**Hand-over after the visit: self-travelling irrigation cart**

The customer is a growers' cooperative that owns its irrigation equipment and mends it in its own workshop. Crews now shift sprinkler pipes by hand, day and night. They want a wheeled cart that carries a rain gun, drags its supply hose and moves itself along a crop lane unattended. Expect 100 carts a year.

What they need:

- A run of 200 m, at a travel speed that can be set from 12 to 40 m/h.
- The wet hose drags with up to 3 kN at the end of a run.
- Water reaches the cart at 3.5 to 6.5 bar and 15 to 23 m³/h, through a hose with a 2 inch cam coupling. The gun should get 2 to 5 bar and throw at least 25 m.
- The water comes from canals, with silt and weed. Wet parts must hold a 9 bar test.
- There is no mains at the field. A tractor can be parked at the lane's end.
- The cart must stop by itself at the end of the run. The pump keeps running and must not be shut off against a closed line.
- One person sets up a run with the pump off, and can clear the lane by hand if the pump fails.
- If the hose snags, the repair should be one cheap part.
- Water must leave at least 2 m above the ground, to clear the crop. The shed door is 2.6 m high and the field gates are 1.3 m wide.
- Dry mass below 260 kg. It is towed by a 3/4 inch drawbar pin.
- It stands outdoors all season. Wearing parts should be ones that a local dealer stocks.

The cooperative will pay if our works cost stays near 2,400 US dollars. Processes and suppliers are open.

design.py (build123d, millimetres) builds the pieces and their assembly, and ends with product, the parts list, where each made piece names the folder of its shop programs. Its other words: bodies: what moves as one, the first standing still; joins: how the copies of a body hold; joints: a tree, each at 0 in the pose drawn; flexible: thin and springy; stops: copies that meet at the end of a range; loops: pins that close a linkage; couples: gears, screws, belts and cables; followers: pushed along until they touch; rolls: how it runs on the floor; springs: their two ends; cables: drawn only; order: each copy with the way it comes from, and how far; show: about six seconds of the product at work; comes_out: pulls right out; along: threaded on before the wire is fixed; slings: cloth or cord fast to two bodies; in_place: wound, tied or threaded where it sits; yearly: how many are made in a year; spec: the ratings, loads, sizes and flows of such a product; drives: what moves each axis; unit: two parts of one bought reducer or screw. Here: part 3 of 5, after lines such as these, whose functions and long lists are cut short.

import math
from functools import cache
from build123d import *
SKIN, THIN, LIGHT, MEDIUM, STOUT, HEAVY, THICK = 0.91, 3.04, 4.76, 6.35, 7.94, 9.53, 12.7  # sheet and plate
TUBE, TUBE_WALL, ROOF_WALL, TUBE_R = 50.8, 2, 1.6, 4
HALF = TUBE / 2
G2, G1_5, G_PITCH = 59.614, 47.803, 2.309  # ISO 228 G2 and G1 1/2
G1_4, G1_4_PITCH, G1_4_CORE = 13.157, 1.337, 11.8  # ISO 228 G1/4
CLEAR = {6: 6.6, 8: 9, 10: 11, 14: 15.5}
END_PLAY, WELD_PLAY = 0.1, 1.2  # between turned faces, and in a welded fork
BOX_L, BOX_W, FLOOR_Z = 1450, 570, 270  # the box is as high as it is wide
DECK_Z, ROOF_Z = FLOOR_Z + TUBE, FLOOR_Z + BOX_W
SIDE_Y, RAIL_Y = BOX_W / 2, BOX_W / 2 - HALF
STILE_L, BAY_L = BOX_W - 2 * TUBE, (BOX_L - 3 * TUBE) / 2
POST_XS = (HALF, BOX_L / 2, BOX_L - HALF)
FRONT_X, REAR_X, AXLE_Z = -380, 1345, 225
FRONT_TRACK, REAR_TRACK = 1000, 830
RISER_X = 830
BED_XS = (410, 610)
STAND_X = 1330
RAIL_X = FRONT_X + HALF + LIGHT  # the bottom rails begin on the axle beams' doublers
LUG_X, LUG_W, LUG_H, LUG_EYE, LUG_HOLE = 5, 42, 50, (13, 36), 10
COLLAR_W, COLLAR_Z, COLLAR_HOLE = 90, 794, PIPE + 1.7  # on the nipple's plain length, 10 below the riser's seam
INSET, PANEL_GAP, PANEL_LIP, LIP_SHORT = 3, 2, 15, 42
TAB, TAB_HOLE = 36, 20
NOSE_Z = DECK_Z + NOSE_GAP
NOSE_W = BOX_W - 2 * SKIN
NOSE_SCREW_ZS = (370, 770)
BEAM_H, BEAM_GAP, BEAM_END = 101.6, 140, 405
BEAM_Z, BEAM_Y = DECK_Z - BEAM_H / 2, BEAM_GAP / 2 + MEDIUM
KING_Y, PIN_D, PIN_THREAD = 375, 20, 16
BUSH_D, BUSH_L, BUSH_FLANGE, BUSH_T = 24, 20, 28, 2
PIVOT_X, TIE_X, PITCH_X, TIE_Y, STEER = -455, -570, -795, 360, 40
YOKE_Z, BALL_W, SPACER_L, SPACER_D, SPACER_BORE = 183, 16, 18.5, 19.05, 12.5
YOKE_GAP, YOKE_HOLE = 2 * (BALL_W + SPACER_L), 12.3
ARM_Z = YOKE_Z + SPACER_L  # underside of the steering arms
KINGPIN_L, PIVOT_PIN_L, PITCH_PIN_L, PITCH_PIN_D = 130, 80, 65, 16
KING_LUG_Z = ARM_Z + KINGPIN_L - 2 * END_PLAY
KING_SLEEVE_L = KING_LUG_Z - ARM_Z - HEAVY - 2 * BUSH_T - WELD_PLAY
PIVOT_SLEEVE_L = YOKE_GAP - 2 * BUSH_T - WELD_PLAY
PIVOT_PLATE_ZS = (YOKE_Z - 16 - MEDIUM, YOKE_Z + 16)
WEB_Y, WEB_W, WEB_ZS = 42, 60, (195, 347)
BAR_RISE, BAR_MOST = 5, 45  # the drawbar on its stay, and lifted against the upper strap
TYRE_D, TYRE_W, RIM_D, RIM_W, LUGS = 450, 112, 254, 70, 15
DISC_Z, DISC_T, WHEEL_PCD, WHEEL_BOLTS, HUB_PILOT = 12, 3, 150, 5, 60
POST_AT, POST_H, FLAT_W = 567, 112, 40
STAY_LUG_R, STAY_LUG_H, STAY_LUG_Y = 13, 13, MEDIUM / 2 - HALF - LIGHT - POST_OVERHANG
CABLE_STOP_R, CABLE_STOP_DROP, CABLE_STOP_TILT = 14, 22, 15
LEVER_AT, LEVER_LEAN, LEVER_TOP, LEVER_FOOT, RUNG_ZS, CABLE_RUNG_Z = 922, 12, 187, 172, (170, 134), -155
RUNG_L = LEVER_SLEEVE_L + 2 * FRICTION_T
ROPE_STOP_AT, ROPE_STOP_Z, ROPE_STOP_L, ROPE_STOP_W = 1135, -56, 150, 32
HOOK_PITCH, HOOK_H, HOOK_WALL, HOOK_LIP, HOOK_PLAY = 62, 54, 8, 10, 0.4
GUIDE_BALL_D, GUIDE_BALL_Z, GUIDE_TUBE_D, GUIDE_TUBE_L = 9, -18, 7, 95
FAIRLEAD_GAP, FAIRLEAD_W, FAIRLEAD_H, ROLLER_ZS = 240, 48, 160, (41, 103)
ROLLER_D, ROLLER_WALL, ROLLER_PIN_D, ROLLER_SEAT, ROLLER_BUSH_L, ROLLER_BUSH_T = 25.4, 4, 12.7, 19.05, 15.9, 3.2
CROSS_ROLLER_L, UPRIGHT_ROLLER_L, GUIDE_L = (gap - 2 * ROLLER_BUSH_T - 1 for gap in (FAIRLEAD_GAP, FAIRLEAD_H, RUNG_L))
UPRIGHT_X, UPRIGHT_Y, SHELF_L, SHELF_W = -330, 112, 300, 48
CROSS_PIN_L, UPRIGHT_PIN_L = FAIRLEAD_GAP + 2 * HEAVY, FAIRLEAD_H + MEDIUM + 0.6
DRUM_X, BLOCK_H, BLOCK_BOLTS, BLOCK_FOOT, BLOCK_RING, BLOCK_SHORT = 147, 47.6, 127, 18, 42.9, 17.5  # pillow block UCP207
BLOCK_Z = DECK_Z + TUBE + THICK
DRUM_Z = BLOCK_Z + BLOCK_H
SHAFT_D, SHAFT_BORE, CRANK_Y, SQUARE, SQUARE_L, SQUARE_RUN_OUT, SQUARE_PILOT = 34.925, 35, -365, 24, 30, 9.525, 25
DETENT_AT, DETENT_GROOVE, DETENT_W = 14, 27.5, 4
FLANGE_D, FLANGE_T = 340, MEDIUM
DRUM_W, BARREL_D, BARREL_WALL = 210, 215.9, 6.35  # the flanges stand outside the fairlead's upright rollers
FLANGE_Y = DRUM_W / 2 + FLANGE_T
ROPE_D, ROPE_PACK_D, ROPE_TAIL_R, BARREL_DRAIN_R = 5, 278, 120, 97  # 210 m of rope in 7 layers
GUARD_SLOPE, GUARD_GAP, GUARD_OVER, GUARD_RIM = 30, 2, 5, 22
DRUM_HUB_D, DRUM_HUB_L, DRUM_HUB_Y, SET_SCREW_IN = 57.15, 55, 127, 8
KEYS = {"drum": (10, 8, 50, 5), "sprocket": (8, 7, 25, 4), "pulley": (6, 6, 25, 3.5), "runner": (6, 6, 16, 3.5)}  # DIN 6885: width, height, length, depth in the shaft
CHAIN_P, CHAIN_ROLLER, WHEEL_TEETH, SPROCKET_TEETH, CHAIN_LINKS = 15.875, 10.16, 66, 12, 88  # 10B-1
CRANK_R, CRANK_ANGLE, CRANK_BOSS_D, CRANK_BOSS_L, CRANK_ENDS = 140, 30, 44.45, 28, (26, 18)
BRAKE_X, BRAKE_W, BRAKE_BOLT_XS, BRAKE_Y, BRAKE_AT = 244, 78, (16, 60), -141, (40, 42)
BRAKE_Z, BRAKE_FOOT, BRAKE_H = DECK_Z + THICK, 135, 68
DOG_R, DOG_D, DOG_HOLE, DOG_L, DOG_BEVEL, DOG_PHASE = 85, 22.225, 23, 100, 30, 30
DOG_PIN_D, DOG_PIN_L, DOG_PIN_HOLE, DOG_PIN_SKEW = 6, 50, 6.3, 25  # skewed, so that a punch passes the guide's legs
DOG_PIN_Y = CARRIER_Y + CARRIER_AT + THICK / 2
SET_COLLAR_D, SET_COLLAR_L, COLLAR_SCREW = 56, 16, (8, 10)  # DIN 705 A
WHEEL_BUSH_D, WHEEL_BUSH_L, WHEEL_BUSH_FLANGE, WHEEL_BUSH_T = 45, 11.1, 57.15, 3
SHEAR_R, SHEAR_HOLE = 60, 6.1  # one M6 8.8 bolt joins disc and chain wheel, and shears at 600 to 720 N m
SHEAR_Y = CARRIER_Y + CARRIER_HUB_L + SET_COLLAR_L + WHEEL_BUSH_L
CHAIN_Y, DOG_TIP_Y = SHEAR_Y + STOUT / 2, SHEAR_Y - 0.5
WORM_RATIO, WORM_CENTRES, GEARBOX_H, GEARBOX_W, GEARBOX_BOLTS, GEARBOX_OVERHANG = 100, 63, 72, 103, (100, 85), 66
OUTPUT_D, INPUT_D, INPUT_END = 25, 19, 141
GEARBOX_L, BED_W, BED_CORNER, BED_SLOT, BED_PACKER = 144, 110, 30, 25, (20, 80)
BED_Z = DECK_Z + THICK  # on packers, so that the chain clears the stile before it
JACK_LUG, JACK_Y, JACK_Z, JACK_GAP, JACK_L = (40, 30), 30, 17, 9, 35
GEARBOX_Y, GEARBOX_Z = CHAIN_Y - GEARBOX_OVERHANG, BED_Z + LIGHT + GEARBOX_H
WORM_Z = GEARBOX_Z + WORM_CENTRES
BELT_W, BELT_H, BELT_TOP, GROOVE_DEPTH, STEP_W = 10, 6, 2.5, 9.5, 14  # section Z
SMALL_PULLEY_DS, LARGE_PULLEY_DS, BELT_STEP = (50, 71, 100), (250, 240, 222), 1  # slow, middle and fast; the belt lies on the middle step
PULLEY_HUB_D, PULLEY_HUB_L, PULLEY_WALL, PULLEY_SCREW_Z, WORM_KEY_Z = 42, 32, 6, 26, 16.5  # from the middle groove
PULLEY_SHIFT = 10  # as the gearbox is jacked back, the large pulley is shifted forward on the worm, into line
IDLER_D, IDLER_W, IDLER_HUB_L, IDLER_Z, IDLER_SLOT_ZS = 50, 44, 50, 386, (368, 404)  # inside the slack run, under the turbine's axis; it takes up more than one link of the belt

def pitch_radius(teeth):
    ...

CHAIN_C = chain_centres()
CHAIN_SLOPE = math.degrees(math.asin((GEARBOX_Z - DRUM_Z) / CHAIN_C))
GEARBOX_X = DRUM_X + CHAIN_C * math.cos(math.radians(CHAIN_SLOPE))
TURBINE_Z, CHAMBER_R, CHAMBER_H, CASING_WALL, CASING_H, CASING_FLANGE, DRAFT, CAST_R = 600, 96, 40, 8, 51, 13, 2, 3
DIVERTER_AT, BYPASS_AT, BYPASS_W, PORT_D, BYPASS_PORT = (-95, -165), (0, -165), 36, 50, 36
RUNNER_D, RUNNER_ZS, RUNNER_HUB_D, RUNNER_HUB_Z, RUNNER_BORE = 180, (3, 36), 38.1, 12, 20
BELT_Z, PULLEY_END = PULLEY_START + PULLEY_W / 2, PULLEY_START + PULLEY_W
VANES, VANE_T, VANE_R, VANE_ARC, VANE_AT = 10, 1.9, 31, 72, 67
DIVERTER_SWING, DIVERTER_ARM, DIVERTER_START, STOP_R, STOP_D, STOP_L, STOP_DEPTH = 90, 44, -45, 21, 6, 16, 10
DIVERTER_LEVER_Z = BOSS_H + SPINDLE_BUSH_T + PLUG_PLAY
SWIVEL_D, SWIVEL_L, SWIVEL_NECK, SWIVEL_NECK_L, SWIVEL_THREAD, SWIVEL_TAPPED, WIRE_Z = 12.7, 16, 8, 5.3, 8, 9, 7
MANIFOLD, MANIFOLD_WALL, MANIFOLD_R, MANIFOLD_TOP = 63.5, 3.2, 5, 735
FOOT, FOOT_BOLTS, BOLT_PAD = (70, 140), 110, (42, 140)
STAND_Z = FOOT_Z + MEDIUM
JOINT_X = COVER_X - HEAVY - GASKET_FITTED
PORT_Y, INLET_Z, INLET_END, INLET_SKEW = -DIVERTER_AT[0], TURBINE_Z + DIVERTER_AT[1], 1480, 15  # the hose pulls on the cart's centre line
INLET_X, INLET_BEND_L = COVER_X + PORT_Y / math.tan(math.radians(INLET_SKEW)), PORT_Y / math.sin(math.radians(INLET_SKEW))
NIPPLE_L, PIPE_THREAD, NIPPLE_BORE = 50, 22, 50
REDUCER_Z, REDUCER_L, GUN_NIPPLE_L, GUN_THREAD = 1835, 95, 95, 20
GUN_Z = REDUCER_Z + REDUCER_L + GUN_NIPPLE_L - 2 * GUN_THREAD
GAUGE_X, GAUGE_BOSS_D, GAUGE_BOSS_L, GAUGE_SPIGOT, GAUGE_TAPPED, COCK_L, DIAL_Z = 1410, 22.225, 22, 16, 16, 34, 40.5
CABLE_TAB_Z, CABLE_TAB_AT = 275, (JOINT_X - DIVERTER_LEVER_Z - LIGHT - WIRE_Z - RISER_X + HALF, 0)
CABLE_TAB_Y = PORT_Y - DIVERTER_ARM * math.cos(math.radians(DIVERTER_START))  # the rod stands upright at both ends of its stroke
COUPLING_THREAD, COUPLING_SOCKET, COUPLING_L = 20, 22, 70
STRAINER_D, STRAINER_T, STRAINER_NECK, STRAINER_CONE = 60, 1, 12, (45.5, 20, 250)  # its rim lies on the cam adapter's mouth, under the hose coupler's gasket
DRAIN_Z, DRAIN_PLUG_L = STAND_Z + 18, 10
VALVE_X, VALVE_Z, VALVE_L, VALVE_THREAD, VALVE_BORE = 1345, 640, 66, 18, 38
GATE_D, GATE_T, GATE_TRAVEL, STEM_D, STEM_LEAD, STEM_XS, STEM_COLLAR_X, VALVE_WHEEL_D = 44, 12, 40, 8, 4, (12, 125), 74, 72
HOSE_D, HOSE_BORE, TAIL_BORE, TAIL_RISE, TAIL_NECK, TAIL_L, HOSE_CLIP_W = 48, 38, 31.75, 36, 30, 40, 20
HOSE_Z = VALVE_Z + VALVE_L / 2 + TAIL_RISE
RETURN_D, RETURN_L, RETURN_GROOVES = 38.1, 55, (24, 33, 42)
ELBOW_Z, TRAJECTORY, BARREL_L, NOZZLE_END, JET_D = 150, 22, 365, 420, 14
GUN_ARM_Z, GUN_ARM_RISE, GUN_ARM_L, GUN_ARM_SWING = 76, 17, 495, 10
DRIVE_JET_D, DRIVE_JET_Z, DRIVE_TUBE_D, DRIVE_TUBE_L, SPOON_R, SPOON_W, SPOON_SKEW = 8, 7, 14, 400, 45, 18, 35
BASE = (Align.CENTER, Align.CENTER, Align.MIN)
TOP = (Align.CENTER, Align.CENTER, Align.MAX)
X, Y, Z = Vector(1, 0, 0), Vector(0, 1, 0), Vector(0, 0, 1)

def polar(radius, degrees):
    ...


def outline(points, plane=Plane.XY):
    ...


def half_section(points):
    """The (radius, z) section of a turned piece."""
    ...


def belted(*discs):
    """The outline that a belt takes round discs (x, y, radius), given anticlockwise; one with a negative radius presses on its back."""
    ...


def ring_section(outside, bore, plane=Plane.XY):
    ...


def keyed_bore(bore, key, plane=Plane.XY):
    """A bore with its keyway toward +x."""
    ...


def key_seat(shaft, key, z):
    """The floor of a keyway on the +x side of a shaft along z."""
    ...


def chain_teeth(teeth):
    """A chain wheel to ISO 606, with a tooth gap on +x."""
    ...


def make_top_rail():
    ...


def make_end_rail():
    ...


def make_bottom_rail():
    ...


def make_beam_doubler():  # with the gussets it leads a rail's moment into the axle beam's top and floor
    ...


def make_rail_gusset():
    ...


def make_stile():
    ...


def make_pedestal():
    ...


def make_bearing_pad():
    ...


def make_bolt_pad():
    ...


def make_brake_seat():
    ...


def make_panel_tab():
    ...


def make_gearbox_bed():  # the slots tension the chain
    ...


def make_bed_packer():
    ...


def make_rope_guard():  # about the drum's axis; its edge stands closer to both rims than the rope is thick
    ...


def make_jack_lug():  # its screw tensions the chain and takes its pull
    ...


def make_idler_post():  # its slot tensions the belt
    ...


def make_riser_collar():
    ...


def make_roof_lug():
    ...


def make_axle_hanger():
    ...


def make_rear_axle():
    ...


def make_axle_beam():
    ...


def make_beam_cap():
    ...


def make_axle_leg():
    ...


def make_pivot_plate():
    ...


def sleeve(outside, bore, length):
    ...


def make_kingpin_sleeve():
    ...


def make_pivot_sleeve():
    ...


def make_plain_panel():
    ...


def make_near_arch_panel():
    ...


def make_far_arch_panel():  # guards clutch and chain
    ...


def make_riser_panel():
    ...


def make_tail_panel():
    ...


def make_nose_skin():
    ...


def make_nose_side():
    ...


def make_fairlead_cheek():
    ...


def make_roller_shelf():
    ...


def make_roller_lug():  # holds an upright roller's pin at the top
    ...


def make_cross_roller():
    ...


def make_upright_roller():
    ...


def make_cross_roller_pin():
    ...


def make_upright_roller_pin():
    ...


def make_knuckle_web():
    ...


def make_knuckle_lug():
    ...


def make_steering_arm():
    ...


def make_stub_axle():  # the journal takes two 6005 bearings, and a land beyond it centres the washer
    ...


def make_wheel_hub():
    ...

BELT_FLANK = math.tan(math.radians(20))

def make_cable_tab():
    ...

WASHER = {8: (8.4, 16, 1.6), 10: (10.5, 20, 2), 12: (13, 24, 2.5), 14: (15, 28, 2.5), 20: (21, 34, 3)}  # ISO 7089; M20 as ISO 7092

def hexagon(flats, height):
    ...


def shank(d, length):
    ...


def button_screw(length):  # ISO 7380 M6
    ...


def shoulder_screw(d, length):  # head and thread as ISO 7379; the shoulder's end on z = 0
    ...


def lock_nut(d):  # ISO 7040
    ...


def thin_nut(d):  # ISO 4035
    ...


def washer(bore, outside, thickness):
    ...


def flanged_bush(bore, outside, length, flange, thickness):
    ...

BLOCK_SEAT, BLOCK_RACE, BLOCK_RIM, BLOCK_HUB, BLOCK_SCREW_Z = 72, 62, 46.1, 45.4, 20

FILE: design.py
def make_pillow_block_housing():
    with BuildPart() as housing:
        with BuildSketch():
            RectangleRounded(167, 48, 14)
        extrude(amount=BLOCK_FOOT)
        fillet(housing.edges().group_by(Axis.Z)[-1], 2)
        extrude(Plane.XZ * belted((0, BLOCK_H, BLOCK_HUB), (-1.1 * BLOCK_HUB, 9, 0), (1.1 * BLOCK_HUB, 9, 0)), amount=16.5, both=True)
        with Locations(Pos(0, 0, BLOCK_H) * Rot(0, 40, 0)):  # grease nipple
            Cylinder(3.5, BLOCK_HUB + 3, align=BASE)
            Cylinder(2.2, BLOCK_HUB + 7, align=BASE)
        with Locations((0, 0, BLOCK_H)):
            Sphere(BLOCK_SEAT / 2 + 0.02, mode=Mode.SUBTRACT)
        with BuildSketch():
            with GridLocations(BLOCK_BOLTS, 0, 2, 1):
                SlotOverall(21, 17)
        extrude(amount=BLOCK_FOOT, mode=Mode.SUBTRACT)
    return housing.part


def make_pillow_block_outer_ring():
    with BuildPart() as ring:
        Sphere(BLOCK_SEAT / 2)
        Cylinder(BLOCK_SEAT, 20, mode=Mode.INTERSECT)
        Cylinder(BLOCK_RIM / 2 + 0.05, 20, mode=Mode.SUBTRACT)
        with Locations((0, 0, -10), (0, 0, 10)):
            Cylinder(31, 2.4, mode=Mode.SUBTRACT)
        Cylinder(BLOCK_RACE / 2 + 0.05, 11.1, mode=Mode.SUBTRACT)
    return ring.part


def make_pillow_block_inner_ring():
    with BuildPart() as ring:
        with Locations((0, 0, -BLOCK_SHORT)):
            add(sleeve(BLOCK_RIM, SHAFT_D, BLOCK_RING))
        extrude(ring_section(BLOCK_RACE, BLOCK_RIM), amount=5.5, both=True)  # the row of balls
        with Locations((0, 0, BLOCK_SCREW_Z)):
            Cylinder(3, BLOCK_RIM, rotation=(0, 90, 0), align=BASE, mode=Mode.SUBTRACT)
    return ring.part


CHAIN_LEAN = math.asin((pitch_radius(WHEEL_TEETH) - pitch_radius(SPROCKET_TEETH)) / CHAIN_C)
CHAIN_RUN = CHAIN_C * math.cos(CHAIN_LEAN) / CHAIN_P  # links in each straight run

def chain_links():
    """The place of each link: the chain wheel turns about the origin, the sprocket on +x."""
    big, small, a = pitch_radius(WHEEL_TEETH), pitch_radius(SPROCKET_TEETH), math.degrees(CHAIN_LEAN)
    wrap, sprocket, pins = SPROCKET_TEETH * (0.5 - a / 180), Vector(CHAIN_C, 0), []
    for s in range(CHAIN_LINKS):
        if s < CHAIN_RUN:
            pins.append(Vector(polar(big, 90 - a)) + Vector(polar(s * CHAIN_P, -a)))
        elif s < CHAIN_RUN + wrap:
            pins.append(sprocket + Vector(polar(small, 90 - a - (s - CHAIN_RUN) * 360 / SPROCKET_TEETH)))
        elif s < 2 * CHAIN_RUN + wrap:
            pins.append(sprocket + Vector(polar(small, a - 90)) - Vector(polar((s - CHAIN_RUN - wrap) * CHAIN_P, a)))
        else:
            pins.append(Vector(polar(big, a - 90 - (s - 2 * CHAIN_RUN - wrap) * 360 / WHEEL_TEETH)))
    return [Location((p + q) / 2, (0, 0, math.degrees(math.atan2(q.Y - p.Y, q.X - p.X)))) for p, q in zip(pins, pins[1:] + pins[:1])]


def chain_link(inside, outside, pin, pin_length, hole=0.0):
    with BuildPart() as link:
        with BuildSketch():
            SlotCenterToCenter(CHAIN_P, 14.7)
        extrude(amount=outside / 2, both=True)
        Box(3 * CHAIN_P, CHAIN_P, inside, mode=Mode.SUBTRACT)
        with GridLocations(CHAIN_P, 0, 2, 1):
            Cylinder(pin / 2, pin_length)
            if hole:
                Cylinder(hole / 2, outside, mode=Mode.SUBTRACT)
    return link.part.solid()


def make_drive_chain():
    links = [chain_link(9.65, 13.28, CHAIN_ROLLER, 9.65, 5.16), chain_link(13.38, 16.58, 5.08, 19.6)]  # inner, outer
    return Part(Compound([links[k % 2].moved(place) for k, place in enumerate(chain_links())]).wrapped)


SPROCKET_T, SPROCKET_L, SPROCKET_HUB, SPROCKET_SCREW_Z = 9.1, 30, 43, 17


def make_sprocket():
    with BuildPart() as sprocket:
        extrude(chain_teeth(SPROCKET_TEETH), amount=SPROCKET_T / 2, both=True)
        Cylinder(SPROCKET_HUB / 2, SPROCKET_L - SPROCKET_T / 2, align=BASE)
        extrude(keyed_bore(OUTPUT_D, "sprocket"), amount=SPROCKET_L, both=True, mode=Mode.SUBTRACT)
        with Locations((0, 0, SPROCKET_SCREW_Z)):
            Cylinder(3, SPROCKET_HUB, rotation=(0, 90, 0), align=BASE, mode=Mode.SUBTRACT)
    return sprocket.part


def belt_line():
    """The belt's pitch line, about the turbine's axis."""
    return belted((0, 0, SMALL_PULLEY_DS[BELT_STEP] / 2), (0, IDLER_Z - TURBINE_Z, IDLER_D / 2 + BELT_H - BELT_TOP), (GEARBOX_Y, WORM_Z - TURBINE_Z, LARGE_PULLEY_DS[BELT_STEP] / 2)).wire()


def make_v_belt():
    line, low = belt_line(), BELT_W / 2 - BELT_H * BELT_FLANK
    run = line.edges().filter_by(GeomType.LINE).sort_by(SortBy.LENGTH)[-1]
    start = min(run @ 0, run @ 1, key=lambda end: end.length)
    with BuildPart() as belt:
        sweep(outline([(BELT_TOP, -BELT_W / 2), (BELT_TOP, BELT_W / 2), (BELT_TOP - BELT_H, low), (BELT_TOP - BELT_H, -low)], Plane(start, x_dir=start, z_dir=run % 0)), path=line)
    return belt.part


def make_idler_hub():  # with its two bearings' inner rings and balls
    with BuildPart() as hub:
        extrude(ring_section(20, 10.1), amount=IDLER_HUB_L / 2, both=True)
        extrude(ring_section(32, 20), amount=IDLER_W / 2 - 4, both=True)
    return hub.part


def make_idler_pulley():
    with BuildPart() as pulley:
        extrude(ring_section(IDLER_D, 20.1), amount=IDLER_W / 2, both=True)
        Cylinder(16.05, IDLER_W - 8 + END_PLAY, mode=Mode.SUBTRACT)
    return pulley.part


WORM_R, WORM_WHEEL_R, SPROCKET_KEY_Z = 17, 45.5, GEARBOX_OVERHANG + 10.5
PULLEY_Z = JOINT_X - BELT_Z - GEARBOX_X  # from the gearbox's middle


def make_gearbox_case():  # about the output shaft, which runs along y
    side = GEARBOX_W / 2
    with BuildPart() as case:
        with BuildSketch(Plane.XZ):
            with Locations((0, -GEARBOX_H)):
                RectangleRounded(GEARBOX_L, 174, 12, align=(Align.CENTER, Align.MIN))
        extrude(amount=side, both=True)
        with BuildSketch(Plane.XZ.offset(side)) as ribs:
            with Locations((0, WORM_CENTRES + 12)), GridLocations(0, 13, 1, 3):
                Rectangle(116, 7)
        extrude(amount=-5, mode=Mode.SUBTRACT)
        extrude(Pos(0, GEARBOX_W, 0) * ribs.sketch, amount=5, mode=Mode.SUBTRACT)
        Cylinder(55, GEARBOX_W + 4, rotation=(90, 0, 0))
        with Locations(Location((0, 0, WORM_CENTRES), (0, 90, 0))):
            Cylinder(34, 98, align=BASE)
            Cylinder(WORM_R + 4, 80, mode=Mode.SUBTRACT)
            with Locations((0, 0, -62)):
                Cylinder(12.55, INPUT_END + 62, align=BASE, mode=Mode.SUBTRACT)
        Cylinder(WORM_WHEEL_R + 6, 40, rotation=(90, 0, 0), mode=Mode.SUBTRACT)
        Cylinder(20.05, GEARBOX_W + 4, rotation=(90, 0, 0), mode=Mode.SUBTRACT)
        with Locations((0, 0, -GEARBOX_H)), GridLocations(*GEARBOX_BOLTS, 2, 2):
            Cylinder(4, 20, align=BASE, mode=Mode.SUBTRACT)
    return case.part


def make_gearbox_output():
    seat = GEARBOX_OVERHANG - SPROCKET_T / 2
    with BuildPart() as shaft:
        revolve(half_section([(0, -56), (20, -56), (20, -19.9), (26, -19.9), (26, -13), (WORM_WHEEL_R, -13), (WORM_WHEEL_R, 13), (26, 13), (26, 19.9), (20, 19.9), (20, 56), (16, 56), (16, seat),
                              (OUTPUT_D / 2, seat), (OUTPUT_D / 2, seat + 39), (OUTPUT_D / 2 - 1, seat + 40), (0, seat + 40)]))
        extrude(key_seat(OUTPUT_D, "sprocket", SPROCKET_KEY_Z), amount=OUTPUT_D, mode=Mode.SUBTRACT)
    return shaft.part


def make_gearbox_worm():
    seat = PULLEY_Z - PULLEY_SHIFT
    with BuildPart() as shaft:
        revolve(half_section([(0, -60), (12.5, -60), (12.5, -39.9), (WORM_R, -39.9), (WORM_R, 39.9), (12.5, 39.9), (12.5, seat), (INPUT_D / 2, seat), (INPUT_D / 2, INPUT_END - 1), (INPUT_D / 2 - 1, INPUT_END), (0, INPUT_END)]))
        extrude(key_seat(INPUT_D, "pulley", PULLEY_Z + WORM_KEY_Z), amount=INPUT_D, mode=Mode.SUBTRACT)
    return shaft.part


# ======== Bought units: ropes and wheels
def make_haul_rope():  # the turns on the drum, and the ferrule that anchors them
    turns, top, half = round(DRUM_W / ROPE_D), ROPE_PACK_D / 2 - ROPE_D / 3, DRUM_W / 2
    with BuildPart() as rope:
        with BuildSketch(Plane.XZ):
            with BuildLine():
                Polyline((top, half), (BARREL_D / 2, half), (BARREL_D / 2, -half), (top, -half))
                for k in range(turns):
                    ThreePointArc((top, k * ROPE_D - half), (ROPE_PACK_D / 2, (k + 0.5) * ROPE_D - half), (top, (k + 1) * ROPE_D - half))
            make_face()
        revolve()
        with Locations((0, ROPE_TAIL_R, half)):
            Cylinder(ROPE_D / 2, FLANGE_T, align=BASE)
            with Locations((0, 0, FLANGE_T)):
                Cylinder(ROPE_D + 0.5, 18, align=BASE)
    return rope.part


def make_rope_eye():  # thimble and ferrule, for the anchor's shackle
    with BuildPart() as eye:
        Cylinder(ROPE_D + 0.5, 20, align=BASE)
        with Locations((0, 0, 29)):
            Torus(11, 3, rotation=(90, 0, 0))
    return eye.part


BAR = Pos(PITCH_X, 0, YOKE_Z) * Rot(0, BAR_RISE, 0)
STAY_LUG = BAR * Pos(-POST_AT, STAY_LUG_Y, POST_H + HEAVY + STAY_LUG_H)
STAY_D, STAY_EYE, STAY_CLIP = 3, 13, 145
STAY_ENDS = [Vector(LUG_X + LUG_EYE[0], 0, ROOF_Z + LUG_EYE[1]), STAY_LUG.position]
STAY_WAY, STAY_HOOKED = STAY_ENDS[1] - STAY_ENDS[0], STAY_EYE + LUG_HOLE / 2 - STAY_D / 2 - 0.5
STAY_EYES = (STAY_HOOKED, STAY_WAY.length - STAY_HOOKED)


def make_stay():  # along z, with a swaged eye at each end
    upper, lower = STAY_EYES
    with BuildPart() as stay:
        with Locations((0, 0, upper), (0, 0, lower)):
            Torus(STAY_EYE, STAY_D / 2, rotation=(90, 0, 0))
        with Locations((0, 0, upper + STAY_EYE)):
            Cylinder(STAY_D / 2 - 0.1, lower - upper - 2 * STAY_EYE, align=BASE)
        with Locations((0, 0, upper + 35), (0, 0, lower - 35)):
            Cylinder(STAY_D, 22)
        with Locations((0, STAY_D - 0.5, lower - 35)):  # the lower eye's tail, and the clip that holds it
            Cylinder(STAY_D / 2 - 0.1, STAY_CLIP + 10, align=TOP)
        with Locations((0, 0, lower - STAY_CLIP)):
            Box(20, 10, 12)
            with GridLocations(9, 0, 2, 1):
                Cylinder(2, 30, rotation=(90, 0, 0))
    return stay.part


RIM_FLANGE, RIM_T, RIM_WELL = 14, 2, 15


def make_wheel_rim():
    seat, half, well = RIM_D / 2, RIM_W / 2, RIM_D / 2 - RIM_WELL
    band = [(seat + RIM_FLANGE, half + 6), (seat + RIM_FLANGE - 4, half), (seat, half), (seat, half - 13), (well, half - 22)]
    under = [(seat + RIM_FLANGE - RIM_T, half + 7), (seat + RIM_FLANGE - 5, half + RIM_T), (seat - RIM_T, half + RIM_T), (seat - RIM_T, half - 12), (well - RIM_T, half - 21)]
    both = lambda points: points + [(r, -z) for r, z in points[::-1]]
    dish = [(HUB_PILOT / 2 + 0.25, DISC_Z), (88, DISC_Z), (94, DISC_Z + 6), (100, DISC_Z + 6), (well - 1, 0)]
    with BuildPart() as rim:
        revolve(half_section(both(band) + both(under)[::-1]))
        revolve(half_section(dish + [(r, z + DISC_T) for r, z in dish[::-1]]))
        with PolarLocations(WHEEL_PCD / 2, WHEEL_BOLTS):
            Cylinder(CLEAR[10] / 2, 2 * DISC_Z, align=BASE, mode=Mode.SUBTRACT)
        with Locations(Rot(0, 0, -108) * Location((well + RIM_WELL / 2, 0, half - 17), (0, -40, 0))):  # the tyre's valve
            Cone(5, 3, 18, align=BASE)
            with Locations((0, 0, 18)):
                Cylinder(4.5, 12, align=BASE)
    return rim.part


def tyre_section(bead, wall, shoulder, crown):
    """Half of a tyre's cut: (radius, half width) at bead, wall and shoulder, and the crown's radius."""
    flip = lambda point: (point[0], -point[1])
    with BuildSketch(Plane.XZ) as section:
        with BuildLine():
            Polyline(bead, (RIM_D / 2, bead[1]), (RIM_D / 2, -bead[1]), flip(bead))
            ThreePointArc(bead, wall, shoulder)
            ThreePointArc(shoulder, (crown, 0), flip(shoulder))
            ThreePointArc(flip(shoulder), flip(wall), flip(bead))
        make_face()
    return section.sketch


def tyre_lug(side):
    """One bar of the chevron tread, which runs from the crown over the shoulder on that side."""
    tread, half = TYRE_D / 2 - 1.5, TYRE_W / 2
    on = lambda *points: [(a, side * z) for a, z in points]
    with BuildPart() as lug:
        extrude(outline(on((tread, -10), (tread, 8), (tread - 3, 32), (tread - 10, half - 4), (tread - 23, half), (tread - 47, half), (tread - 47, half - 6), (tread - 30, half - 18), (tread - 22, 15), (tread - 22, -10)), Plane.XZ), amount=40, both=True)
        extrude(outline(on((-26, -6), (-10, -8), (16, 22), (32, half + 4), (17, half + 4), (4, 28)), Plane.YZ.offset(tread - 70)), amount=75, dir=X, mode=Mode.INTERSECT)
    return lug.part


def make_tyre():
    tread, half, bead = TYRE_D / 2, TYRE_W / 2, (RIM_D / 2 + RIM_FLANGE - 3, RIM_W / 2)
    lugs = {side: tyre_lug(side) for side in (-1, 1)}
    with BuildPart() as tyre:
        revolve(tyre_section(bead, (tread - 52, half - 2), (tread - 25, half - 16), tread - 15))
        for side, lug in lugs.items():
            with PolarLocations(0, LUGS, (1 + side) * 90 / LUGS):
                add(lug)
        revolve(tyre_section((bead[0], bead[1] - 9), (tread - 52, half - 9), (tread - 31, half - 20), tread - 23), mode=Mode.SUBTRACT)
    return tyre.part


# ======== Bought units: pipe fittings and the rain gun
def make_reducer():  # G2 to G1 1/2, female
    step = REDUCER_L - GUN_THREAD
    with BuildPart() as reducer:
        revolve(half_section([(G2 / 2, 0), (35, 0), (35, 8), (34, 9), (34, 52), (29, 66), (29, REDUCER_L), (G1_5 / 2, REDUCER_L), (G1_5 / 2, step), (21, step), (21, 62), (26, 46), (26, PIPE_THREAD), (G2 / 2, PIPE_THREAD)]))
    return reducer.part


def make_gun_nipple():  # G1 1/2 male at both ends
    return washer(41, G1_5, GUN_NIPPLE_L)


def make_cam_adapter():  # 2 inch cam-and-groove type A, EN 14420-7
    with BuildPart() as adapter:
        add(hexagon(70, 28))
        revolve(half_section([(0, 28), (31.5, 28), (31.5, COUPLING_L - 4), (30, COUPLING_L), (0, COUPLING_L)]))
        with Locations((0, 0, 48)):
            Torus(36.5, 9.5, mode=Mode.SUBTRACT)
        revolve(half_section([(0, 0), (G2 / 2, 0), (G2 / 2, COUPLING_SOCKET), (25, COUPLING_SOCKET), (23, 34), (23, COUPLING_L), (0, COUPLING_L)]), mode=Mode.SUBTRACT)
    return adapter.part


def make_strainer():  # its 2 mm mesh stops what would wedge the runner; only rim and ribs are drawn
    wide, narrow, long = STRAINER_CONE
    with BuildPart() as strainer:
        revolve(half_section([(wide / 2 - 1, STRAINER_T), (STRAINER_D / 2, STRAINER_T), (STRAINER_D / 2, 0), (wide / 2, 0), (wide / 2, -STRAINER_NECK), (narrow / 2, -long),
                              (0, -long), (0, 1 - long), (narrow / 2 - 1, 1 - long), (wide / 2 - 1, -STRAINER_NECK)]))
        with Locations((0, 0, -long / 2)), GridLocations(wide / 2 + 4, wide / 2 + 4, 2, 2):
            Box(wide / 2, wide / 2, long - 2 * STRAINER_NECK - 4, mode=Mode.SUBTRACT)
    return strainer.part


def make_valve_body():  # a G1 1/2 gate valve: the water runs along z, the stem along x
    with BuildPart() as body:
        Cylinder(27, VALVE_L - 2 * VALVE_THREAD + 8)
        with BuildSketch(Plane.XY.offset(-VALVE_L / 2), Plane.XY.offset(VALVE_L / 2 - 16)):
            RegularPolygon(28, 6, major_radius=False)
        extrude(amount=16)
        extrude(belted((0, 0, 25), (GATE_TRAVEL, 0, 25)), amount=GATE_T / 2 + 4, both=True)
        with Locations(Location((GATE_TRAVEL + 12, 0, 0), (0, 90, 0))):
            Cylinder(13, 46, align=BASE)
            Cylinder(STEM_D / 2 + 0.03, 46, align=BASE, mode=Mode.SUBTRACT)
        with Locations((STEM_COLLAR_X, 0)):
            Cylinder(7.05, 4.1, rotation=(0, 90, 0), mode=Mode.SUBTRACT)
        extrude(belted((END_PLAY, 0, GATE_D / 2 + END_PLAY), (GATE_TRAVEL - END_PLAY, 0, GATE_D / 2 + END_PLAY)), amount=(GATE_T + END_PLAY) / 2, both=True, mode=Mode.SUBTRACT)
        Cylinder(VALVE_BORE / 2, VALVE_L, mode=Mode.SUBTRACT)
        with Locations((0, 0, -VALVE_L / 2), (0, 0, VALVE_L / 2)):
            Cylinder(G1_5 / 2, 2 * VALVE_THREAD + 2, mode=Mode.SUBTRACT)
    return body.part


def make_valve_gate():
    with BuildPart() as gate:
        Cylinder(GATE_D / 2, GATE_T)
        Cylinder(STEM_D / 2, GATE_D + 2, rotation=(0, 90, 0), mode=Mode.SUBTRACT)
    return gate.part


def make_valve_wheel():  # with its stem, along z
    (tip, top), grip = STEM_XS, 5
    with BuildPart() as wheel:
        with Locations((0, 0, tip)):
            Cylinder(STEM_D / 2, top - tip, align=BASE)
        with Locations((0, 0, STEM_COLLAR_X)):
            Cylinder(7, 4)
        with Locations((0, 0, top)):
            Cylinder(9, 12)
            Torus(VALVE_WHEEL_D / 2 - grip, grip)
            with PolarLocations(VALVE_WHEEL_D / 4, 5, 18):
                Box(VALVE_WHEEL_D / 2 - 2 * grip, 7, 4)
    return wheel.part


def make_hose_elbow():  # G1 1/2 male; its tail points to +x
    with BuildPart() as elbow:
        add(hexagon(55, 10))
        revolve(shank(G1_5, VALVE_THREAD))
        Cylinder(TAIL_BORE / 2, 2 * VALVE_THREAD, mode=Mode.SUBTRACT)
        with BuildLine() as bend:
            FilletPolyline((0, 0, 10), (0, 0, TAIL_RISE), (TAIL_NECK + TAIL_L, 0, TAIL_RISE), radius=22)
        sweep(ring_section(RETURN_D, TAIL_BORE, Plane.XY.offset(10)), path=bend.wire())
    return elbow.part


def make_hose_clip():  # a band with a bolt across its ends
    with BuildPart() as clip:
        with Locations((HOSE_D / 2 + 5, 0)):
            Box(14, 24, HOSE_CLIP_W)
            Cylinder(3, 44, rotation=(90, 0, 0))
        Cylinder(HOSE_D / 2 + 0.8, HOSE_CLIP_W)
        Cylinder(HOSE_D / 2, HOSE_CLIP_W, mode=Mode.SUBTRACT)
    return clip.part


GAUGE_THREAD = 11


def make_gauge_cock():
    with BuildPart() as cock:
        add(hexagon(19, COCK_L))
        revolve(shank(G1_4, GAUGE_THREAD))
        with Locations((0, -18, 12)):
            Cylinder(4, 20, rotation=(90, 0, 0))
            with Locations((0, -10, 0)):
                Box(6, 8, 28)
        Cylinder(2.5, 2 * COCK_L, mode=Mode.SUBTRACT)
        with Locations((0, 0, COCK_L)):
            Cylinder(G1_4 / 2, GAUGE_THREAD + 2, align=TOP, mode=Mode.SUBTRACT)
    return cock.part


def make_gauge_case():  # the dial faces +x
    with BuildPart() as gauge:
        Box(14, 14, 12, align=BASE)
        revolve(shank(G1_4, GAUGE_THREAD))
        with Locations(Location((-9.5, 0, DIAL_Z), (0, 90, 0))):
            Cylinder(31, 27.5, align=BASE)
            with Locations((0, 0, 22)):
                Cylinder(29, 1, align=BASE, mode=Mode.SUBTRACT)
                Cylinder(28, 6, align=BASE, mode=Mode.SUBTRACT)
            with Locations((0, -28.5, 22.5)):
                Box(1, 2, 1)
    return gauge.part


def make_gauge_dial():
    with BuildPart() as dial:
        Cylinder(29, 1, align=BASE)
        with Locations((0, -28.5, 0)):
            Box(1, 2, 2, mode=Mode.SUBTRACT)
        with Locations((0, 0, 1)):
            Cylinder(3, 2, align=BASE)
            Box(24, 1.5, 1.5, rotation=(0, 0, -45), align=(Align.MIN, Align.CENTER, Align.MIN))
            with PolarLocations(25, 11, 45, 297):
                Box(5, 0.8, 0.6, mode=Mode.SUBTRACT)
    return dial.part


BARREL = Pos(0, 0, ELBOW_Z) * Rot(0, TRAJECTORY - 90, 0)  # z along the jet, x upward
GUN_BORE, GUN_NECK, ELBOW_R, BELL_R, GUN_TAIL = 40, 118, 40, 50, (72, 16)
BARREL_THREAD, BARREL_THREAD_L = 48, 16


def make_gun_base():  # G1 1/2 socket, swivel spindle and two sector collars
    with BuildPart() as base:
        revolve(half_section([(G1_5 / 2, 0), (33, 0), (36, 4), (36, 12), (44, 14), (44, 35.8), (30, 35.8), (30, 70), (35, 70), (35, 82), (GUN_BORE / 2, 82), (GUN_BORE / 2, GUN_THREAD), (G1_5 / 2, GUN_THREAD)]))
        for z, ear in ((20, 35), (29, -35)):
            with Locations(Location((0, 0, z), (0, 0, ear))):
                Torus(45, 2.5)
                with Locations((50, 0)):
                    Box(14, 6, 4)
    return base.part


def make_gun_body():
    with BuildPart() as body:
        revolve(half_section([(0, 36), (BELL_R + 2, 36), (BELL_R + 2, 44), (BELL_R, 46), (BELL_R, 88), (36, 102), (32, GUN_NECK), (0, GUN_NECK)]))
        for side in (-1, 1):  # the drive arm's pivots
            with Locations(Location((0, side * (BELL_R - 6), GUN_ARM_Z), (-side * 90, 0, 0))):
                Cylinder(13, 9.8, align=BASE)
                Cylinder(6, 24, align=BASE)
        with Locations(Location((0, 0, GUN_ARM_Z), (0, GUN_ARM_RISE, 0))), Locations((GUN_TAIL[0] + 6, 0, GUN_TAIL[1])):  # the buffer that its tail rests under
            Box(50, 24, 9, align=(Align.MAX, Align.CENTER, Align.MIN))
        with BuildSketch(Plane.XZ):  # reversing gear
            with Locations((-BELL_R - 8, 62)):
                RectangleRounded(34, 44, 8)
        extrude(amount=17, both=True)
        extrude(BARREL * outline([(-27, 60), (-31, 22), (-58, 2), (-36, 75), (-36, 300), (-78, 312), (-78, 345), (-36, 362), (-18, 362)], Plane.XZ), amount=9, both=True)  # the rib under the barrel
        with Locations(BARREL * Pos(-62, 0, 12)):  # trip rod
            Cylinder(6, 305, align=BASE)
        with Locations(Location((0, 0, GUN_ARM_Z), (0, GUN_ARM_RISE - 90, 0))), Locations((DRIVE_JET_Z, 0)):  # the drive nozzle, between the arm's prongs
            Cylinder(DRIVE_TUBE_D / 2, DRIVE_TUBE_L, align=BASE)
            Cylinder(DRIVE_JET_D / 2, DRIVE_TUBE_L, align=BASE, mode=Mode.SUBTRACT)
        revolve(half_section([(0, 36), (30.1, 36), (30.1, 69.9), (35.1, 69.9), (35.1, 82.1), (GUN_BORE / 2, 82.1), (GUN_BORE / 2, GUN_NECK - BARREL_THREAD_L), (BARREL_THREAD / 2, GUN_NECK - BARREL_THREAD_L), (BARREL_THREAD / 2, GUN_NECK), (0, GUN_NECK)]), mode=Mode.SUBTRACT)
    return body.part


def make_gun_barrel():  # with its nozzle and jet breaker
    start = ELBOW_R * math.tan(math.radians(45 - TRAJECTORY / 2)) + 4
    with BuildPart() as tube:
        revolve(half_section([(GUN_BORE / 2, start), (26, start), (17, BARREL_L), (19, BARREL_L), (19, BARREL_L + 24), (15, BARREL_L + 28), (11, NOZZLE_END), (JET_D / 2, NOZZLE_END), (JET_D / 2, NOZZLE_END - 8), (13, BARREL_L)]))
        with Locations((0, 26, BARREL_L + 8)):
            Box(14, 20, 14, align=BASE)
            with Locations((0, 6, 0)):
                Cylinder(4, 125, align=BASE)
                with Locations((0, 0, 120)):
                    Cylinder(3, 30, rotation=(0, 90, 0))
    with BuildPart() as barrel:
        with BuildLine() as elbow:
            FilletPolyline((0, 0, GUN_NECK), (0, 0, ELBOW_Z), (BARREL * Pos(0, 0, start)).position, radius=ELBOW_R)
        sweep(ring_section(52, GUN_BORE, Plane.XY.offset(GUN_NECK)), path=elbow.wire())
        extrude(ring_section(BARREL_THREAD, GUN_BORE, Plane.XY.offset(GUN_NECK)), amount=-BARREL_THREAD_L)
        add(BARREL * tube.part)
    return barrel.part


def make_gun_arm():  # about its pivot; the spoon turns the drive jet down and aside, which throws the arm up and steps the gun round, and its weight brings it back
    plan = [(86, 0), (86, 66), (-60, 66), (-330, 27), (-GUN_ARM_L - 5, 27), (-GUN_ARM_L - 5, 15), (-328, 15), (-58, 54), (66, 54), (66, 0)]
    with BuildPart() as arm:
        with BuildSketch():
            add(outline(plan))
            mirror(about=Plane.XZ)
        extrude(amount=30, both=True)
        extrude(Plane.XZ * belted((GUN_TAIL[0], 0, GUN_TAIL[1]), (-GUN_ARM_L - 5, 0, 13)), amount=70, both=True, mode=Mode.INTERSECT)
        Cylinder(6.1, 140, rotation=(90, 0, 0), mode=Mode.SUBTRACT)
        with BuildSketch(Plane.XZ):
            with Locations((-GUN_ARM_L, 2)):
                RectangleRounded(70, 64, 20, align=(Align.MAX, Align.CENTER))
        extrude(amount=27, both=True)
        with Locations((-GUN_ARM_L - 35, 0, 47)), GridLocations(0, 25, 1, 2):
            Box(90, 19, 50, rotation=(0, 0, 6), mode=Mode.SUBTRACT)
        with Locations(Location((-GUN_ARM_L, 0, DRIVE_JET_Z), (SPOON_SKEW, 0, 0))), Locations((0, 0, DRIVE_JET_D - SPOON_R)):
            Cylinder(SPOON_R, SPOON_W, 180, rotation=(90, 0, 90), align=(Align.CENTER, Align.MIN, Align.CENTER), mode=Mode.SUBTRACT)
    return arm.part


# ======== Where things stand
def at(origin, x=X, z=Z):
    return Plane(origin, x_dir=x, z_dir=z).location


def lift(z):
    return Pos(0, 0, z)


def under(z):
    """Turned over, at that height."""
    return Location((0, 0, z), (180, 0, 0))


def beside(side, inner, thickness):
    """An upright plate on that side, with its inner face that far from the middle."""
    return Location((0, inner + thickness if side > 0 else -inner, 0), (90, 0, 0))


def radial(radius, z=0.0):
    """On the +x side of a shaft along z, pointing outward."""
    return at((radius, 0, z), Z, X)


def key_at(shaft, key, z):
    return radial(shaft / 2 - KEYS[key][3], z)


def over_key(shaft, key, length, z):
    """A screw of that length with its tip on the key."""
    return radial(shaft / 2 + KEYS[key][1] - KEYS[key][3] + length, z)


def in_side_view(degrees):
    x, z = polar(1, degrees)
    return Vector(x, 0, z)


def aimed(place, target, across):
    """At one place, with z toward another."""
    return at(place.position, across, target.position - place.position)


def stacked(spring, count):
    """Disc springs that face each other in turn, from z = 0 up."""
    return [under((k + 1) * spring[4]) if k % 2 else lift(k * spring[4]) for k in range(count)]


SIDES = (-1, 1)  # near, far
MID_Z, TOP_Z, LOW_Z = FLOOR_Z + BOX_W / 2, ROOF_Z - HALF, FLOOR_Z + HALF
BAY_XS = (TUBE + BAY_L / 2, BOX_L - TUBE - BAY_L / 2)
STILES = [at((x, s * RAIL_Y, MID_Z), Z, s * out * Y) for s in SIDES for x, out in zip(POST_XS, (-1, 1, -1))] + [at((x, 0, z), Y, -Z) for x, z in [(POST_XS[1], TOP_Z), *[(x, LOW_Z) for x in (*BED_XS, RISER_X, STAND_X)]]]

# Each opening: its panel, the panel's place and width, the tubes below, right, above and left of it, and the corners that have a tab.
OPENINGS = [
    ("Near arch panel-1", at((BAY_XS[0], INSET - SIDE_Y, MID_Z), -X, Y), BAY_L, ("Bottom rail-1", "Stile-1", "Top rail-1", "Stile-2"), (1, 2, 3)),
    ("Plain panel-1", at((BAY_XS[1], INSET - SIDE_Y, MID_Z), -X, Y), BAY_L, ("Bottom rail-1", "Stile-2", "Top rail-1", "Stile-3"), (0, 1, 2, 3)),
    ("Far arch panel-1", at((BAY_XS[0], SIDE_Y - INSET, MID_Z), X, -Y), BAY_L, ("Bottom rail-2", "Stile-5", "Top rail-2", "Stile-4"), (0, 1, 2)),
    ("Plain panel-2", at((BAY_XS[1], SIDE_Y - INSET, MID_Z), X, -Y), BAY_L, ("Bottom rail-2", "Stile-6", "Top rail-2", "Stile-5"), (0, 1, 2, 3)),
    ("Plain panel-3", at((BAY_XS[0], 0, ROOF_Z - INSET), X, -Z), BAY_L, ("Top rail-2", "Stile-7", "Top rail-1", "End rail-1"), (0, 1, 2, 3)),
    ("Riser panel-1", at((BAY_XS[1], 0, ROOF_Z - INSET), X, -Z), BAY_L, ("Top rail-2", "End rail-2", "Top rail-1", "Stile-7"), (0, 1, 2, 3)),
    ("Tail panel-1", at((BOX_L - INSET, 0, MID_Z), -Y, -X), STILE_L, ("End rail-3", "Stile-3", "End rail-2", "Stile-6"), (0, 1, 2, 3)),
]
PANEL = {name: place for name, place, *_ in OPENINGS}
CORNERS = ((1, -1), (1, 1), (-1, 1), (-1, -1))
# Each tab: its place, the tubes it is welded to, and the way its screw comes from.
TABS = [(place * Location((CORNERS[k][0] * width / 2, CORNERS[k][1] * STILE_L / 2, SKIN), (0, 0, 90 * (k + 1))), (tubes[k], tubes[(k + 1) % 4]), -Plane(place).z_dir) for _, place, width, tubes, corners in OPENINGS for k in corners]
TABS += [(at((0, s * (SIDE_Y - SKIN), z + s * TAB_HOLE), -X, -s * Y), ("Stile-1" if s < 0 else "Stile-4",), s * Y) for s in SIDES for z in NOSE_SCREW_ZS]

KINGPINS = [Pos(FRONT_X, s * KING_Y, 0) for s in SIDES]
KING_SLEEVE_Z, PIVOT_SLEEVE_Z = ARM_Z + HEAVY + BUSH_T, YOKE_Z + YOKE_GAP / 2 - BUSH_T - PIVOT_SLEEVE_L
SLEEVES = [(place, KING_SLEEVE_Z, KING_SLEEVE_L) for place in KINGPINS] + [(Pos(PIVOT_X, 0, 0), PIVOT_SLEEVE_Z, PIVOT_SLEEVE_L)]
WHEEL_NAMES = ("near front wheel", "far front wheel", "near rear wheel", "far rear wheel")
WHEELS = [at((x, s * track / 2, AXLE_Z), bolt_up * Z, s * Y) for x, track, bolt_up in ((FRONT_X, FRONT_TRACK, -1), (REAR_X, REAR_TRACK, 1)) for s in SIDES]
WHEEL_BOLT_PLACES = [wheel * place for wheel in WHEELS for place in PolarLocations(WHEEL_PCD / 2, WHEEL_BOLTS)]
STRAP_ZS = (YOKE_Z - YOKE_GAP / 2 - HEAVY, YOKE_Z + YOKE_GAP / 2)
BALL_ZS = [YOKE_Z + s * BALL_W / 2 for s in SIDES]
TIE_RODS = [at((TIE_X, s * TIE_Y / 2, z), s * Y) for s, z in zip(SIDES, BALL_ZS)]
ROD_ENDS = [rod * Rot(0, 0, turn) * Pos(-TIE_Y / 2, 0, 0) for rod in TIE_RODS for turn in (0, 180)]  # inner, outer
LEVER = BAR * Pos(-LEVER_AT, 0, 0) * Rot(0, LEVER_LEAN, 0)
POST = BAR * Pos(-POST_AT, 0, 0)
LEVER_SPRING_SEAT = LEVER * at((0, RUNG_L / 2 + LIGHT, 0), X, Y)
CABLE_STOP = POST * lift(-HALF) * Rot(0, -CABLE_STOP_TILT, 0) * at((-LIGHT, 0, -CABLE_STOP_DROP), Y, X)
LEVER_BULKHEAD = CABLE_STOP * lift(LIGHT)
LEVER_ROD = aimed(LEVER * lift(CABLE_RUNG_Z), LEVER_BULKHEAD * lift(GUIDE_BALL_Z), Y)
CABLE_RUNG = LEVER_ROD * at((0, 0, 0), Z, Y)
GUIDE_ROLLERS = [LEVER * at((0, 0, z), X, Y) for z in RUNG_ZS]
ROPE_STOP = BAR * Pos(-ROPE_STOP_AT, 0, ROPE_STOP_Z)
STOP_SCREWS = [ROPE_STOP * Pos(way * HOOK_PITCH / 2, 0, STOUT) for way in (-1, 1)]
ROPE_EYE = at((-2252, 0, 62), Y, (-0.45, 0, -1))
CROSS_ROLLERS = [at((FRONT_X, 0, DECK_Z + z), X, Y) for z in ROLLER_ZS]
UPRIGHTS = [Pos(UPRIGHT_X, s * UPRIGHT_Y, DECK_Z) for s in SIDES]
UPRIGHT_ROLLERS = [place * lift(FAIRLEAD_H / 2) for place in UPRIGHTS]
ROLLER_NAMES = ("lower roller", "upper roller", "near roller", "far roller", "upper guide roller", "lower guide roller")
ROLLERS = [(place, CROSS_ROLLER_L) for place in CROSS_ROLLERS] + [(place, UPRIGHT_ROLLER_L) for place in UPRIGHT_ROLLERS] + [(place, GUIDE_L) for place in GUIDE_ROLLERS]
PIN_ENDS = [place * Rot(turn, 0, 0) * lift(CROSS_PIN_L / 2) for place in CROSS_ROLLERS for turn in (180, 0)] + [place * lift(UPRIGHT_PIN_L) for place in UPRIGHTS]

WHEEL_PHASE = CHAIN_SLOPE + 90 - math.degrees(CHAIN_LEAN)  # where the chain's first roller lies
CHAIN = at((DRUM_X, CHAIN_Y, DRUM_Z), in_side_view(CHAIN_SLOPE), -Y)
CHAIN_WHEEL = at((DRUM_X, 0, DRUM_Z), in_side_view(WHEEL_PHASE), Y)
DRUM = at((DRUM_X, 0, DRUM_Z), in_side_view(WHEEL_PHASE + DOG_PHASE), Y)
DRUM_HUBS = [DRUM * lift(-DRUM_HUB_Y), DRUM * under(DRUM_HUB_Y)]
BEARINGS = [at((DRUM_X, s * RAIL_Y, DRUM_Z), -X if s < 0 else X, s * Y) * Rot(0, 0, -90) for s in SIDES]
BLOCK_BOLT_PLACES = [Pos(DRUM_X + way * BLOCK_BOLTS / 2, s * RAIL_Y, BLOCK_Z + BLOCK_FOOT) for s in SIDES for way in (-1, 1)]
CRANK = at((DRUM_X, CRANK_Y, DRUM_Z), in_side_view(-90 - CRANK_ANGLE), -Y)
HANDLE = CRANK * Pos(CRANK_R, 0, THICK)
PLUNGER = DRUM * at((0, -SQUARE / 2, CRANK_Y + DETENT_AT), X, -Y)

DOGS = [DRUM * place * Rot(0, 0, 90) for place in PolarLocations(DOG_R, 2)]
GUIDE_LEGS = [dog * Rot(0, 0, turn) * at((0, THICK / 2, FLANGE_Y), X, -Y) for dog in DOGS for turn in (0, 180)]
DOG_PINS = [dog * Rot(0, 0, -DOG_PIN_SKEW) * radial(DOG_PIN_L / 2, DOG_PIN_Y) for dog in DOGS]
WHEEL_SIDES = [DRUM * under(SHEAR_Y), DRUM * lift(SHEAR_Y)]  # the disc's and the chain wheel's
SET_COLLARS = [side * lift(WHEEL_BUSH_L + SET_COLLAR_L / 2) * Rot(0, 0, turn) for side, turn in zip(WHEEL_SIDES, (-90, 0))]  # the near one's screw is reached between the dog guides
SHEAR_BOLT = CHAIN_WHEEL * Pos(SHEAR_R, 0, SHEAR_Y)
BRAKE = at((BRAKE_X + BRAKE_AT[0], -FLANGE_Y, BRAKE_Z + BRAKE_AT[1]), X, -Y)
GEARBOX = Pos(GEARBOX_X, GEARBOX_Y, GEARBOX_Z)
OUTPUT = GEARBOX * at((0, 0, 0), in_side_view(WHEEL_PHASE - (math.ceil(CHAIN_RUN) - CHAIN_RUN) * 360 / SPROCKET_TEETH), Y)
JACK = at((GEARBOX_X - GEARBOX_L / 2, GEARBOX_Y + JACK_Y, BED_Z + LIGHT + JACK_Z), -Y, -X)
WORM = at((GEARBOX_X, GEARBOX_Y, WORM_Z), Z, X)
GEARBOX_BOLT_PLACES = [Pos(GEARBOX_X, GEARBOX_Y, 0) * place * under(BED_Z) for place in GridLocations(*GEARBOX_BOLTS, 2, 2)]
TURBINE = at((JOINT_X, 0, TURBINE_Z), -Y, -X)
BELT_X = JOINT_X - BELT_Z
IDLER, IDLER_POST_X = at((BELT_X, 0, IDLER_Z), Y, X), BELT_X - IDLER_HUB_L / 2 - LIGHT
DIVERTER = TURBINE * Pos(*DIVERTER_AT) * Rot(0, 0, DIVERTER_START)
VANE = Location((0, polar(VANE_R, VANE_ARC / 2)[0], RUNNER_ZS[0]), (0, 0, -90 - VANE_ARC / 2))
SHAFT_ENDS = [TURBINE * under(RUNNER_HUB_Z), TURBINE * lift(PULLEY_END), DIVERTER * lift(DIVERTER_LEVER_Z + LIGHT)]
FEET = [Pos(RISER_X, 0, 0), Pos(STAND_X, 0, 0)]
FOOT_BOLT_PLACES = [foot * Pos(0, s * FOOT_BOLTS / 2, STAND_Z) for foot in FEET for s in SIDES]
CABLE_TAB = Pos(RISER_X - HALF, CABLE_TAB_Y, CABLE_TAB_Z)
BULKHEADS = [LEVER_BULKHEAD, CABLE_TAB * Pos(*CABLE_TAB_AT) * under(0)]
DIVERTER_ROD = aimed(DIVERTER * Pos(DIVERTER_ARM, 0, DIVERTER_LEVER_Z + LIGHT + WIRE_Z), BULKHEADS[1] * lift(GUIDE_BALL_Z), -X)
SWIVEL = DIVERTER_ROD * radial(-WIRE_Z)
CABLE_GUIDES = [aimed(bulkhead * lift(GUIDE_BALL_Z), rod, Plane(rod).x_dir) for bulkhead, rod in zip(BULKHEADS, (LEVER_ROD, DIVERTER_ROD))]
INLET = at((INLET_X, 0, INLET_Z), -Y, X)
INLET_MOUTH = INLET_END + NIPPLE_L - INLET_X
STRAINER = INLET * lift(INLET_MOUTH - COUPLING_THREAD + COUPLING_L)
DRAIN, RETURN = (at((RISER_X + MANIFOLD / 2, 0, z), Z, X) for z in (DRAIN_Z, HOSE_Z))
VALVE = Pos(VALVE_X, 0, VALVE_Z)
RISER = Pos(RISER_X, 0, 0)
GUN = RISER * lift(GUN_Z)
GUN_ARM = GUN * lift(GUN_ARM_Z) * Rot(0, GUN_ARM_RISE, 0)


def many(piece, places):
    return [place * piece for place in places]


if __name__ == "__main__":
    assembly = Compound(children=[
        # Frame
        *many(make_bottom_rail(), [at((RAIL_X, s * RAIL_Y, LOW_Z), X, -s * Z) for s in SIDES]),  # Bottom rail
        *many(make_top_rail(), [at((BOX_L / 2, s * RAIL_Y, TOP_Z), X, -s * Z) for s in SIDES]),  # Top rail
        *many(make_end_rail(), [at((HALF, 0, TOP_Z), -Y), at((BOX_L - HALF, 0, TOP_Z), Y), at((BOX_L - HALF, 0, LOW_Z), Y)]),  # End rail
        *many(make_stile(), STILES),  # Stile
        *many(make_pedestal(), [Pos(TUBE, s * RAIL_Y, DECK_Z + HALF) for s in SIDES]),  # Pedestal
        *many(make_bearing_pad(), [Pos(DRUM_X, s * RAIL_Y, DECK_Z + TUBE) for s in SIDES]),  # Bearing pad
        *many(make_bolt_pad(), [foot * lift(DECK_Z) for foot in FEET]),  # Bolt pad
        Pos(BRAKE_X + BRAKE_W / 2, -RAIL_Y, DECK_Z) * make_brake_seat(),  # Brake seat-1
        *many(make_bed_packer(), [Pos(x, GEARBOX_Y, DECK_Z) for x in BED_XS]),  # Bed packer
        Pos(GEARBOX_X, GEARBOX_Y, BED_Z) * make_gearbox_bed(),  # Gearbox bed-1
        Pos(DRUM_X, 0, DRUM_Z) * Rot(0, GUARD_SLOPE, 0) * make_rope_guard(),  # Rope guard-1
        JACK * Pos(0, -JACK_Z, JACK_GAP) * make_jack_lug(),  # Jack lug-1
        at((IDLER_POST_X, 0, DECK_Z), Y, X) * make_idler_post(),  # Idler post-1
        CABLE_TAB * make_cable_tab(),  # Cable tab-1
        RISER * lift(COLLAR_Z) * make_riser_collar(),  # Riser collar-1
        at((LUG_X, MEDIUM / 2, ROOF_Z), X, -Y) * make_roof_lug(),  # Roof lug-1
        *many(make_panel_tab(), [place for place, _, _ in TABS]),  # Panel tab
        *many(make_axle_hanger(), [at((REAR_X, s * RAIL_Y + MEDIUM / 2, AXLE_Z), X, -Y) for s in SIDES]),  # Axle hanger
        at((REAR_X, 0, AXLE_Z), X, Y) * make_rear_axle(),  # Rear axle-1
        *many(make_axle_beam(), [at((FRONT_X, s * BEAM_Y, BEAM_Z), s * Y, s * Z) for s in SIDES]),  # Axle beam
        *many(make_beam_cap(), [Pos(FRONT_X, 0, BEAM_Z) * beside(s, y, MEDIUM) for s in SIDES for y in (BEAM_GAP / 2, BEAM_END - MEDIUM)]),  # Beam cap
        *many(make_beam_doubler(), [at((FRONT_X + HALF, s * RAIL_Y, BEAM_Z), Y, X) for s in SIDES]),  # Beam doubler
        *many(make_rail_gusset(), [Pos(RAIL_X, s * RAIL_Y, FLOOR_Z) * beside(way, HALF - TUBE_R - THIN, THIN) for s in SIDES for way in SIDES]),  # Rail gusset
        *many(make_axle_leg(), [at((FRONT_X, s * (BEAM_Y + HALF), DECK_Z - BEAM_H), -Z, Y) for s in SIDES]),  # Axle leg
        *many(make_pivot_plate(), [Pos(PIVOT_X, 0, z) for z in PIVOT_PLATE_ZS]),  # Pivot plate
        *many(make_kingpin_sleeve(), [place * lift(KING_SLEEVE_Z) for place in KINGPINS]),  # Kingpin sleeve
        Pos(PIVOT_X, 0, PIVOT_SLEEVE_Z) * make_pivot_sleeve(),  # Pivot sleeve-1
        *many(flanged_bush(PIN_D + 0.02, BUSH_D + 0.04, BUSH_L, BUSH_FLANGE, BUSH_T), [place * end for place, z, length in SLEEVES for end in (under(z), lift(z + length))]),  # Pivot bush
        # Panels and nose
        PANEL["Near arch panel-1"] * make_near_arch_panel(),  # Near arch panel-1
        PANEL["Far arch panel-1"] * make_far_arch_panel(),  # Far arch panel-1
        *many(make_plain_panel(), [PANEL[f"Plain panel-{k}"] for k in (1, 2, 3)]),  # Plain panel
        PANEL["Riser panel-1"] * make_riser_panel(),  # Riser panel-1
        PANEL["Tail panel-1"] * make_tail_panel(),  # Tail panel-1
        lift(NOSE_Z) * make_nose_skin(),  # Nose skin-1
        *many(make_nose_side(), [lift(NOSE_Z) * beside(s, NOSE_W / 2, SKIN) for s in SIDES]),  # Nose side
        *many(button_screw(8), [place * Pos(TAB_HOLE, TAB_HOLE, 0) * under(-SKIN) for place, _, _ in TABS]),  # Panel screw
        # Fairlead
        *many(make_fairlead_cheek(), [Pos(FRONT_X, 0, DECK_Z) * beside(s, FAIRLEAD_GAP / 2, HEAVY) for s in SIDES]),  # Fairlead cheek
        Pos(FRONT_X + HALF, 0, DECK_Z - MEDIUM) * make_roller_shelf(),  # Roller shelf-1
        *many(make_roller_lug(), [UPRIGHTS[0] * under(FAIRLEAD_H + MEDIUM), UPRIGHTS[1] * lift(FAIRLEAD_H)]),  # Roller lug
        *many(make_cross_roller(), [place * lift(-CROSS_ROLLER_L / 2) for place in CROSS_ROLLERS]),  # Cross roller
        *many(make_upright_roller(), [place * lift(-UPRIGHT_ROLLER_L / 2) for place in UPRIGHT_ROLLERS]),  # Upright roller
        *many(flanged_bush(ROLLER_PIN_D + 0.06, ROLLER_SEAT + 0.04, ROLLER_BUSH_L, ROLLER_D, ROLLER_BUSH_T), [place * end for place, length in ROLLERS for end in (under(-length / 2), lift(length / 2))]),  # Roller bush
        *many(make_cross_roller_pin(), [place * lift(-CROSS_PIN_L / 2) for place in CROSS_ROLLERS]),  # Cross roller pin
        *many(make_upright_roller_pin(), UPRIGHTS),  # Upright roller pin
        *many(washer(*WASHER[10]), PIN_ENDS),  # Roller washer
        *many(lock_nut(10), [end * lift(WASHER[10][2]) for end in PIN_ENDS] + [place * under(-MEDIUM) for place in UPRIGHTS]),  # Roller nut
        # Knuckles and wheels
        *many(make_knuckle_web(), [at((FRONT_X, s * (KING_Y + WEB_Y), AXLE_Z), -s * X, s * Y) for s in SIDES]),  # Knuckle web
        *many(make_knuckle_lug(), [at((FRONT_X, s * KING_Y, KING_LUG_Z), s * X) for s in SIDES]),  # Knuckle lug
        *many(make_steering_arm(), [KINGPINS[0] * under(ARM_Z + HEAVY), KINGPINS[1] * lift(ARM_Z)]),  # Steering arm
        *many(shoulder_screw(PIN_D, KINGPIN_L), [place * lift(ARM_Z + HEAVY) for place in KINGPINS]),  # Kingpin
        *many(thin_nut(PIN_THREAD), [place * under(ARM_Z) for place in KINGPINS] + [Pos(PIVOT_X, 0, 0) * under(STRAP_ZS[0])]),  # Pivot nut
        *many(make_stub_axle(), WHEELS),  # Stub axle
        *many(make_wheel_hub(), WHEELS),  # Wheel hub
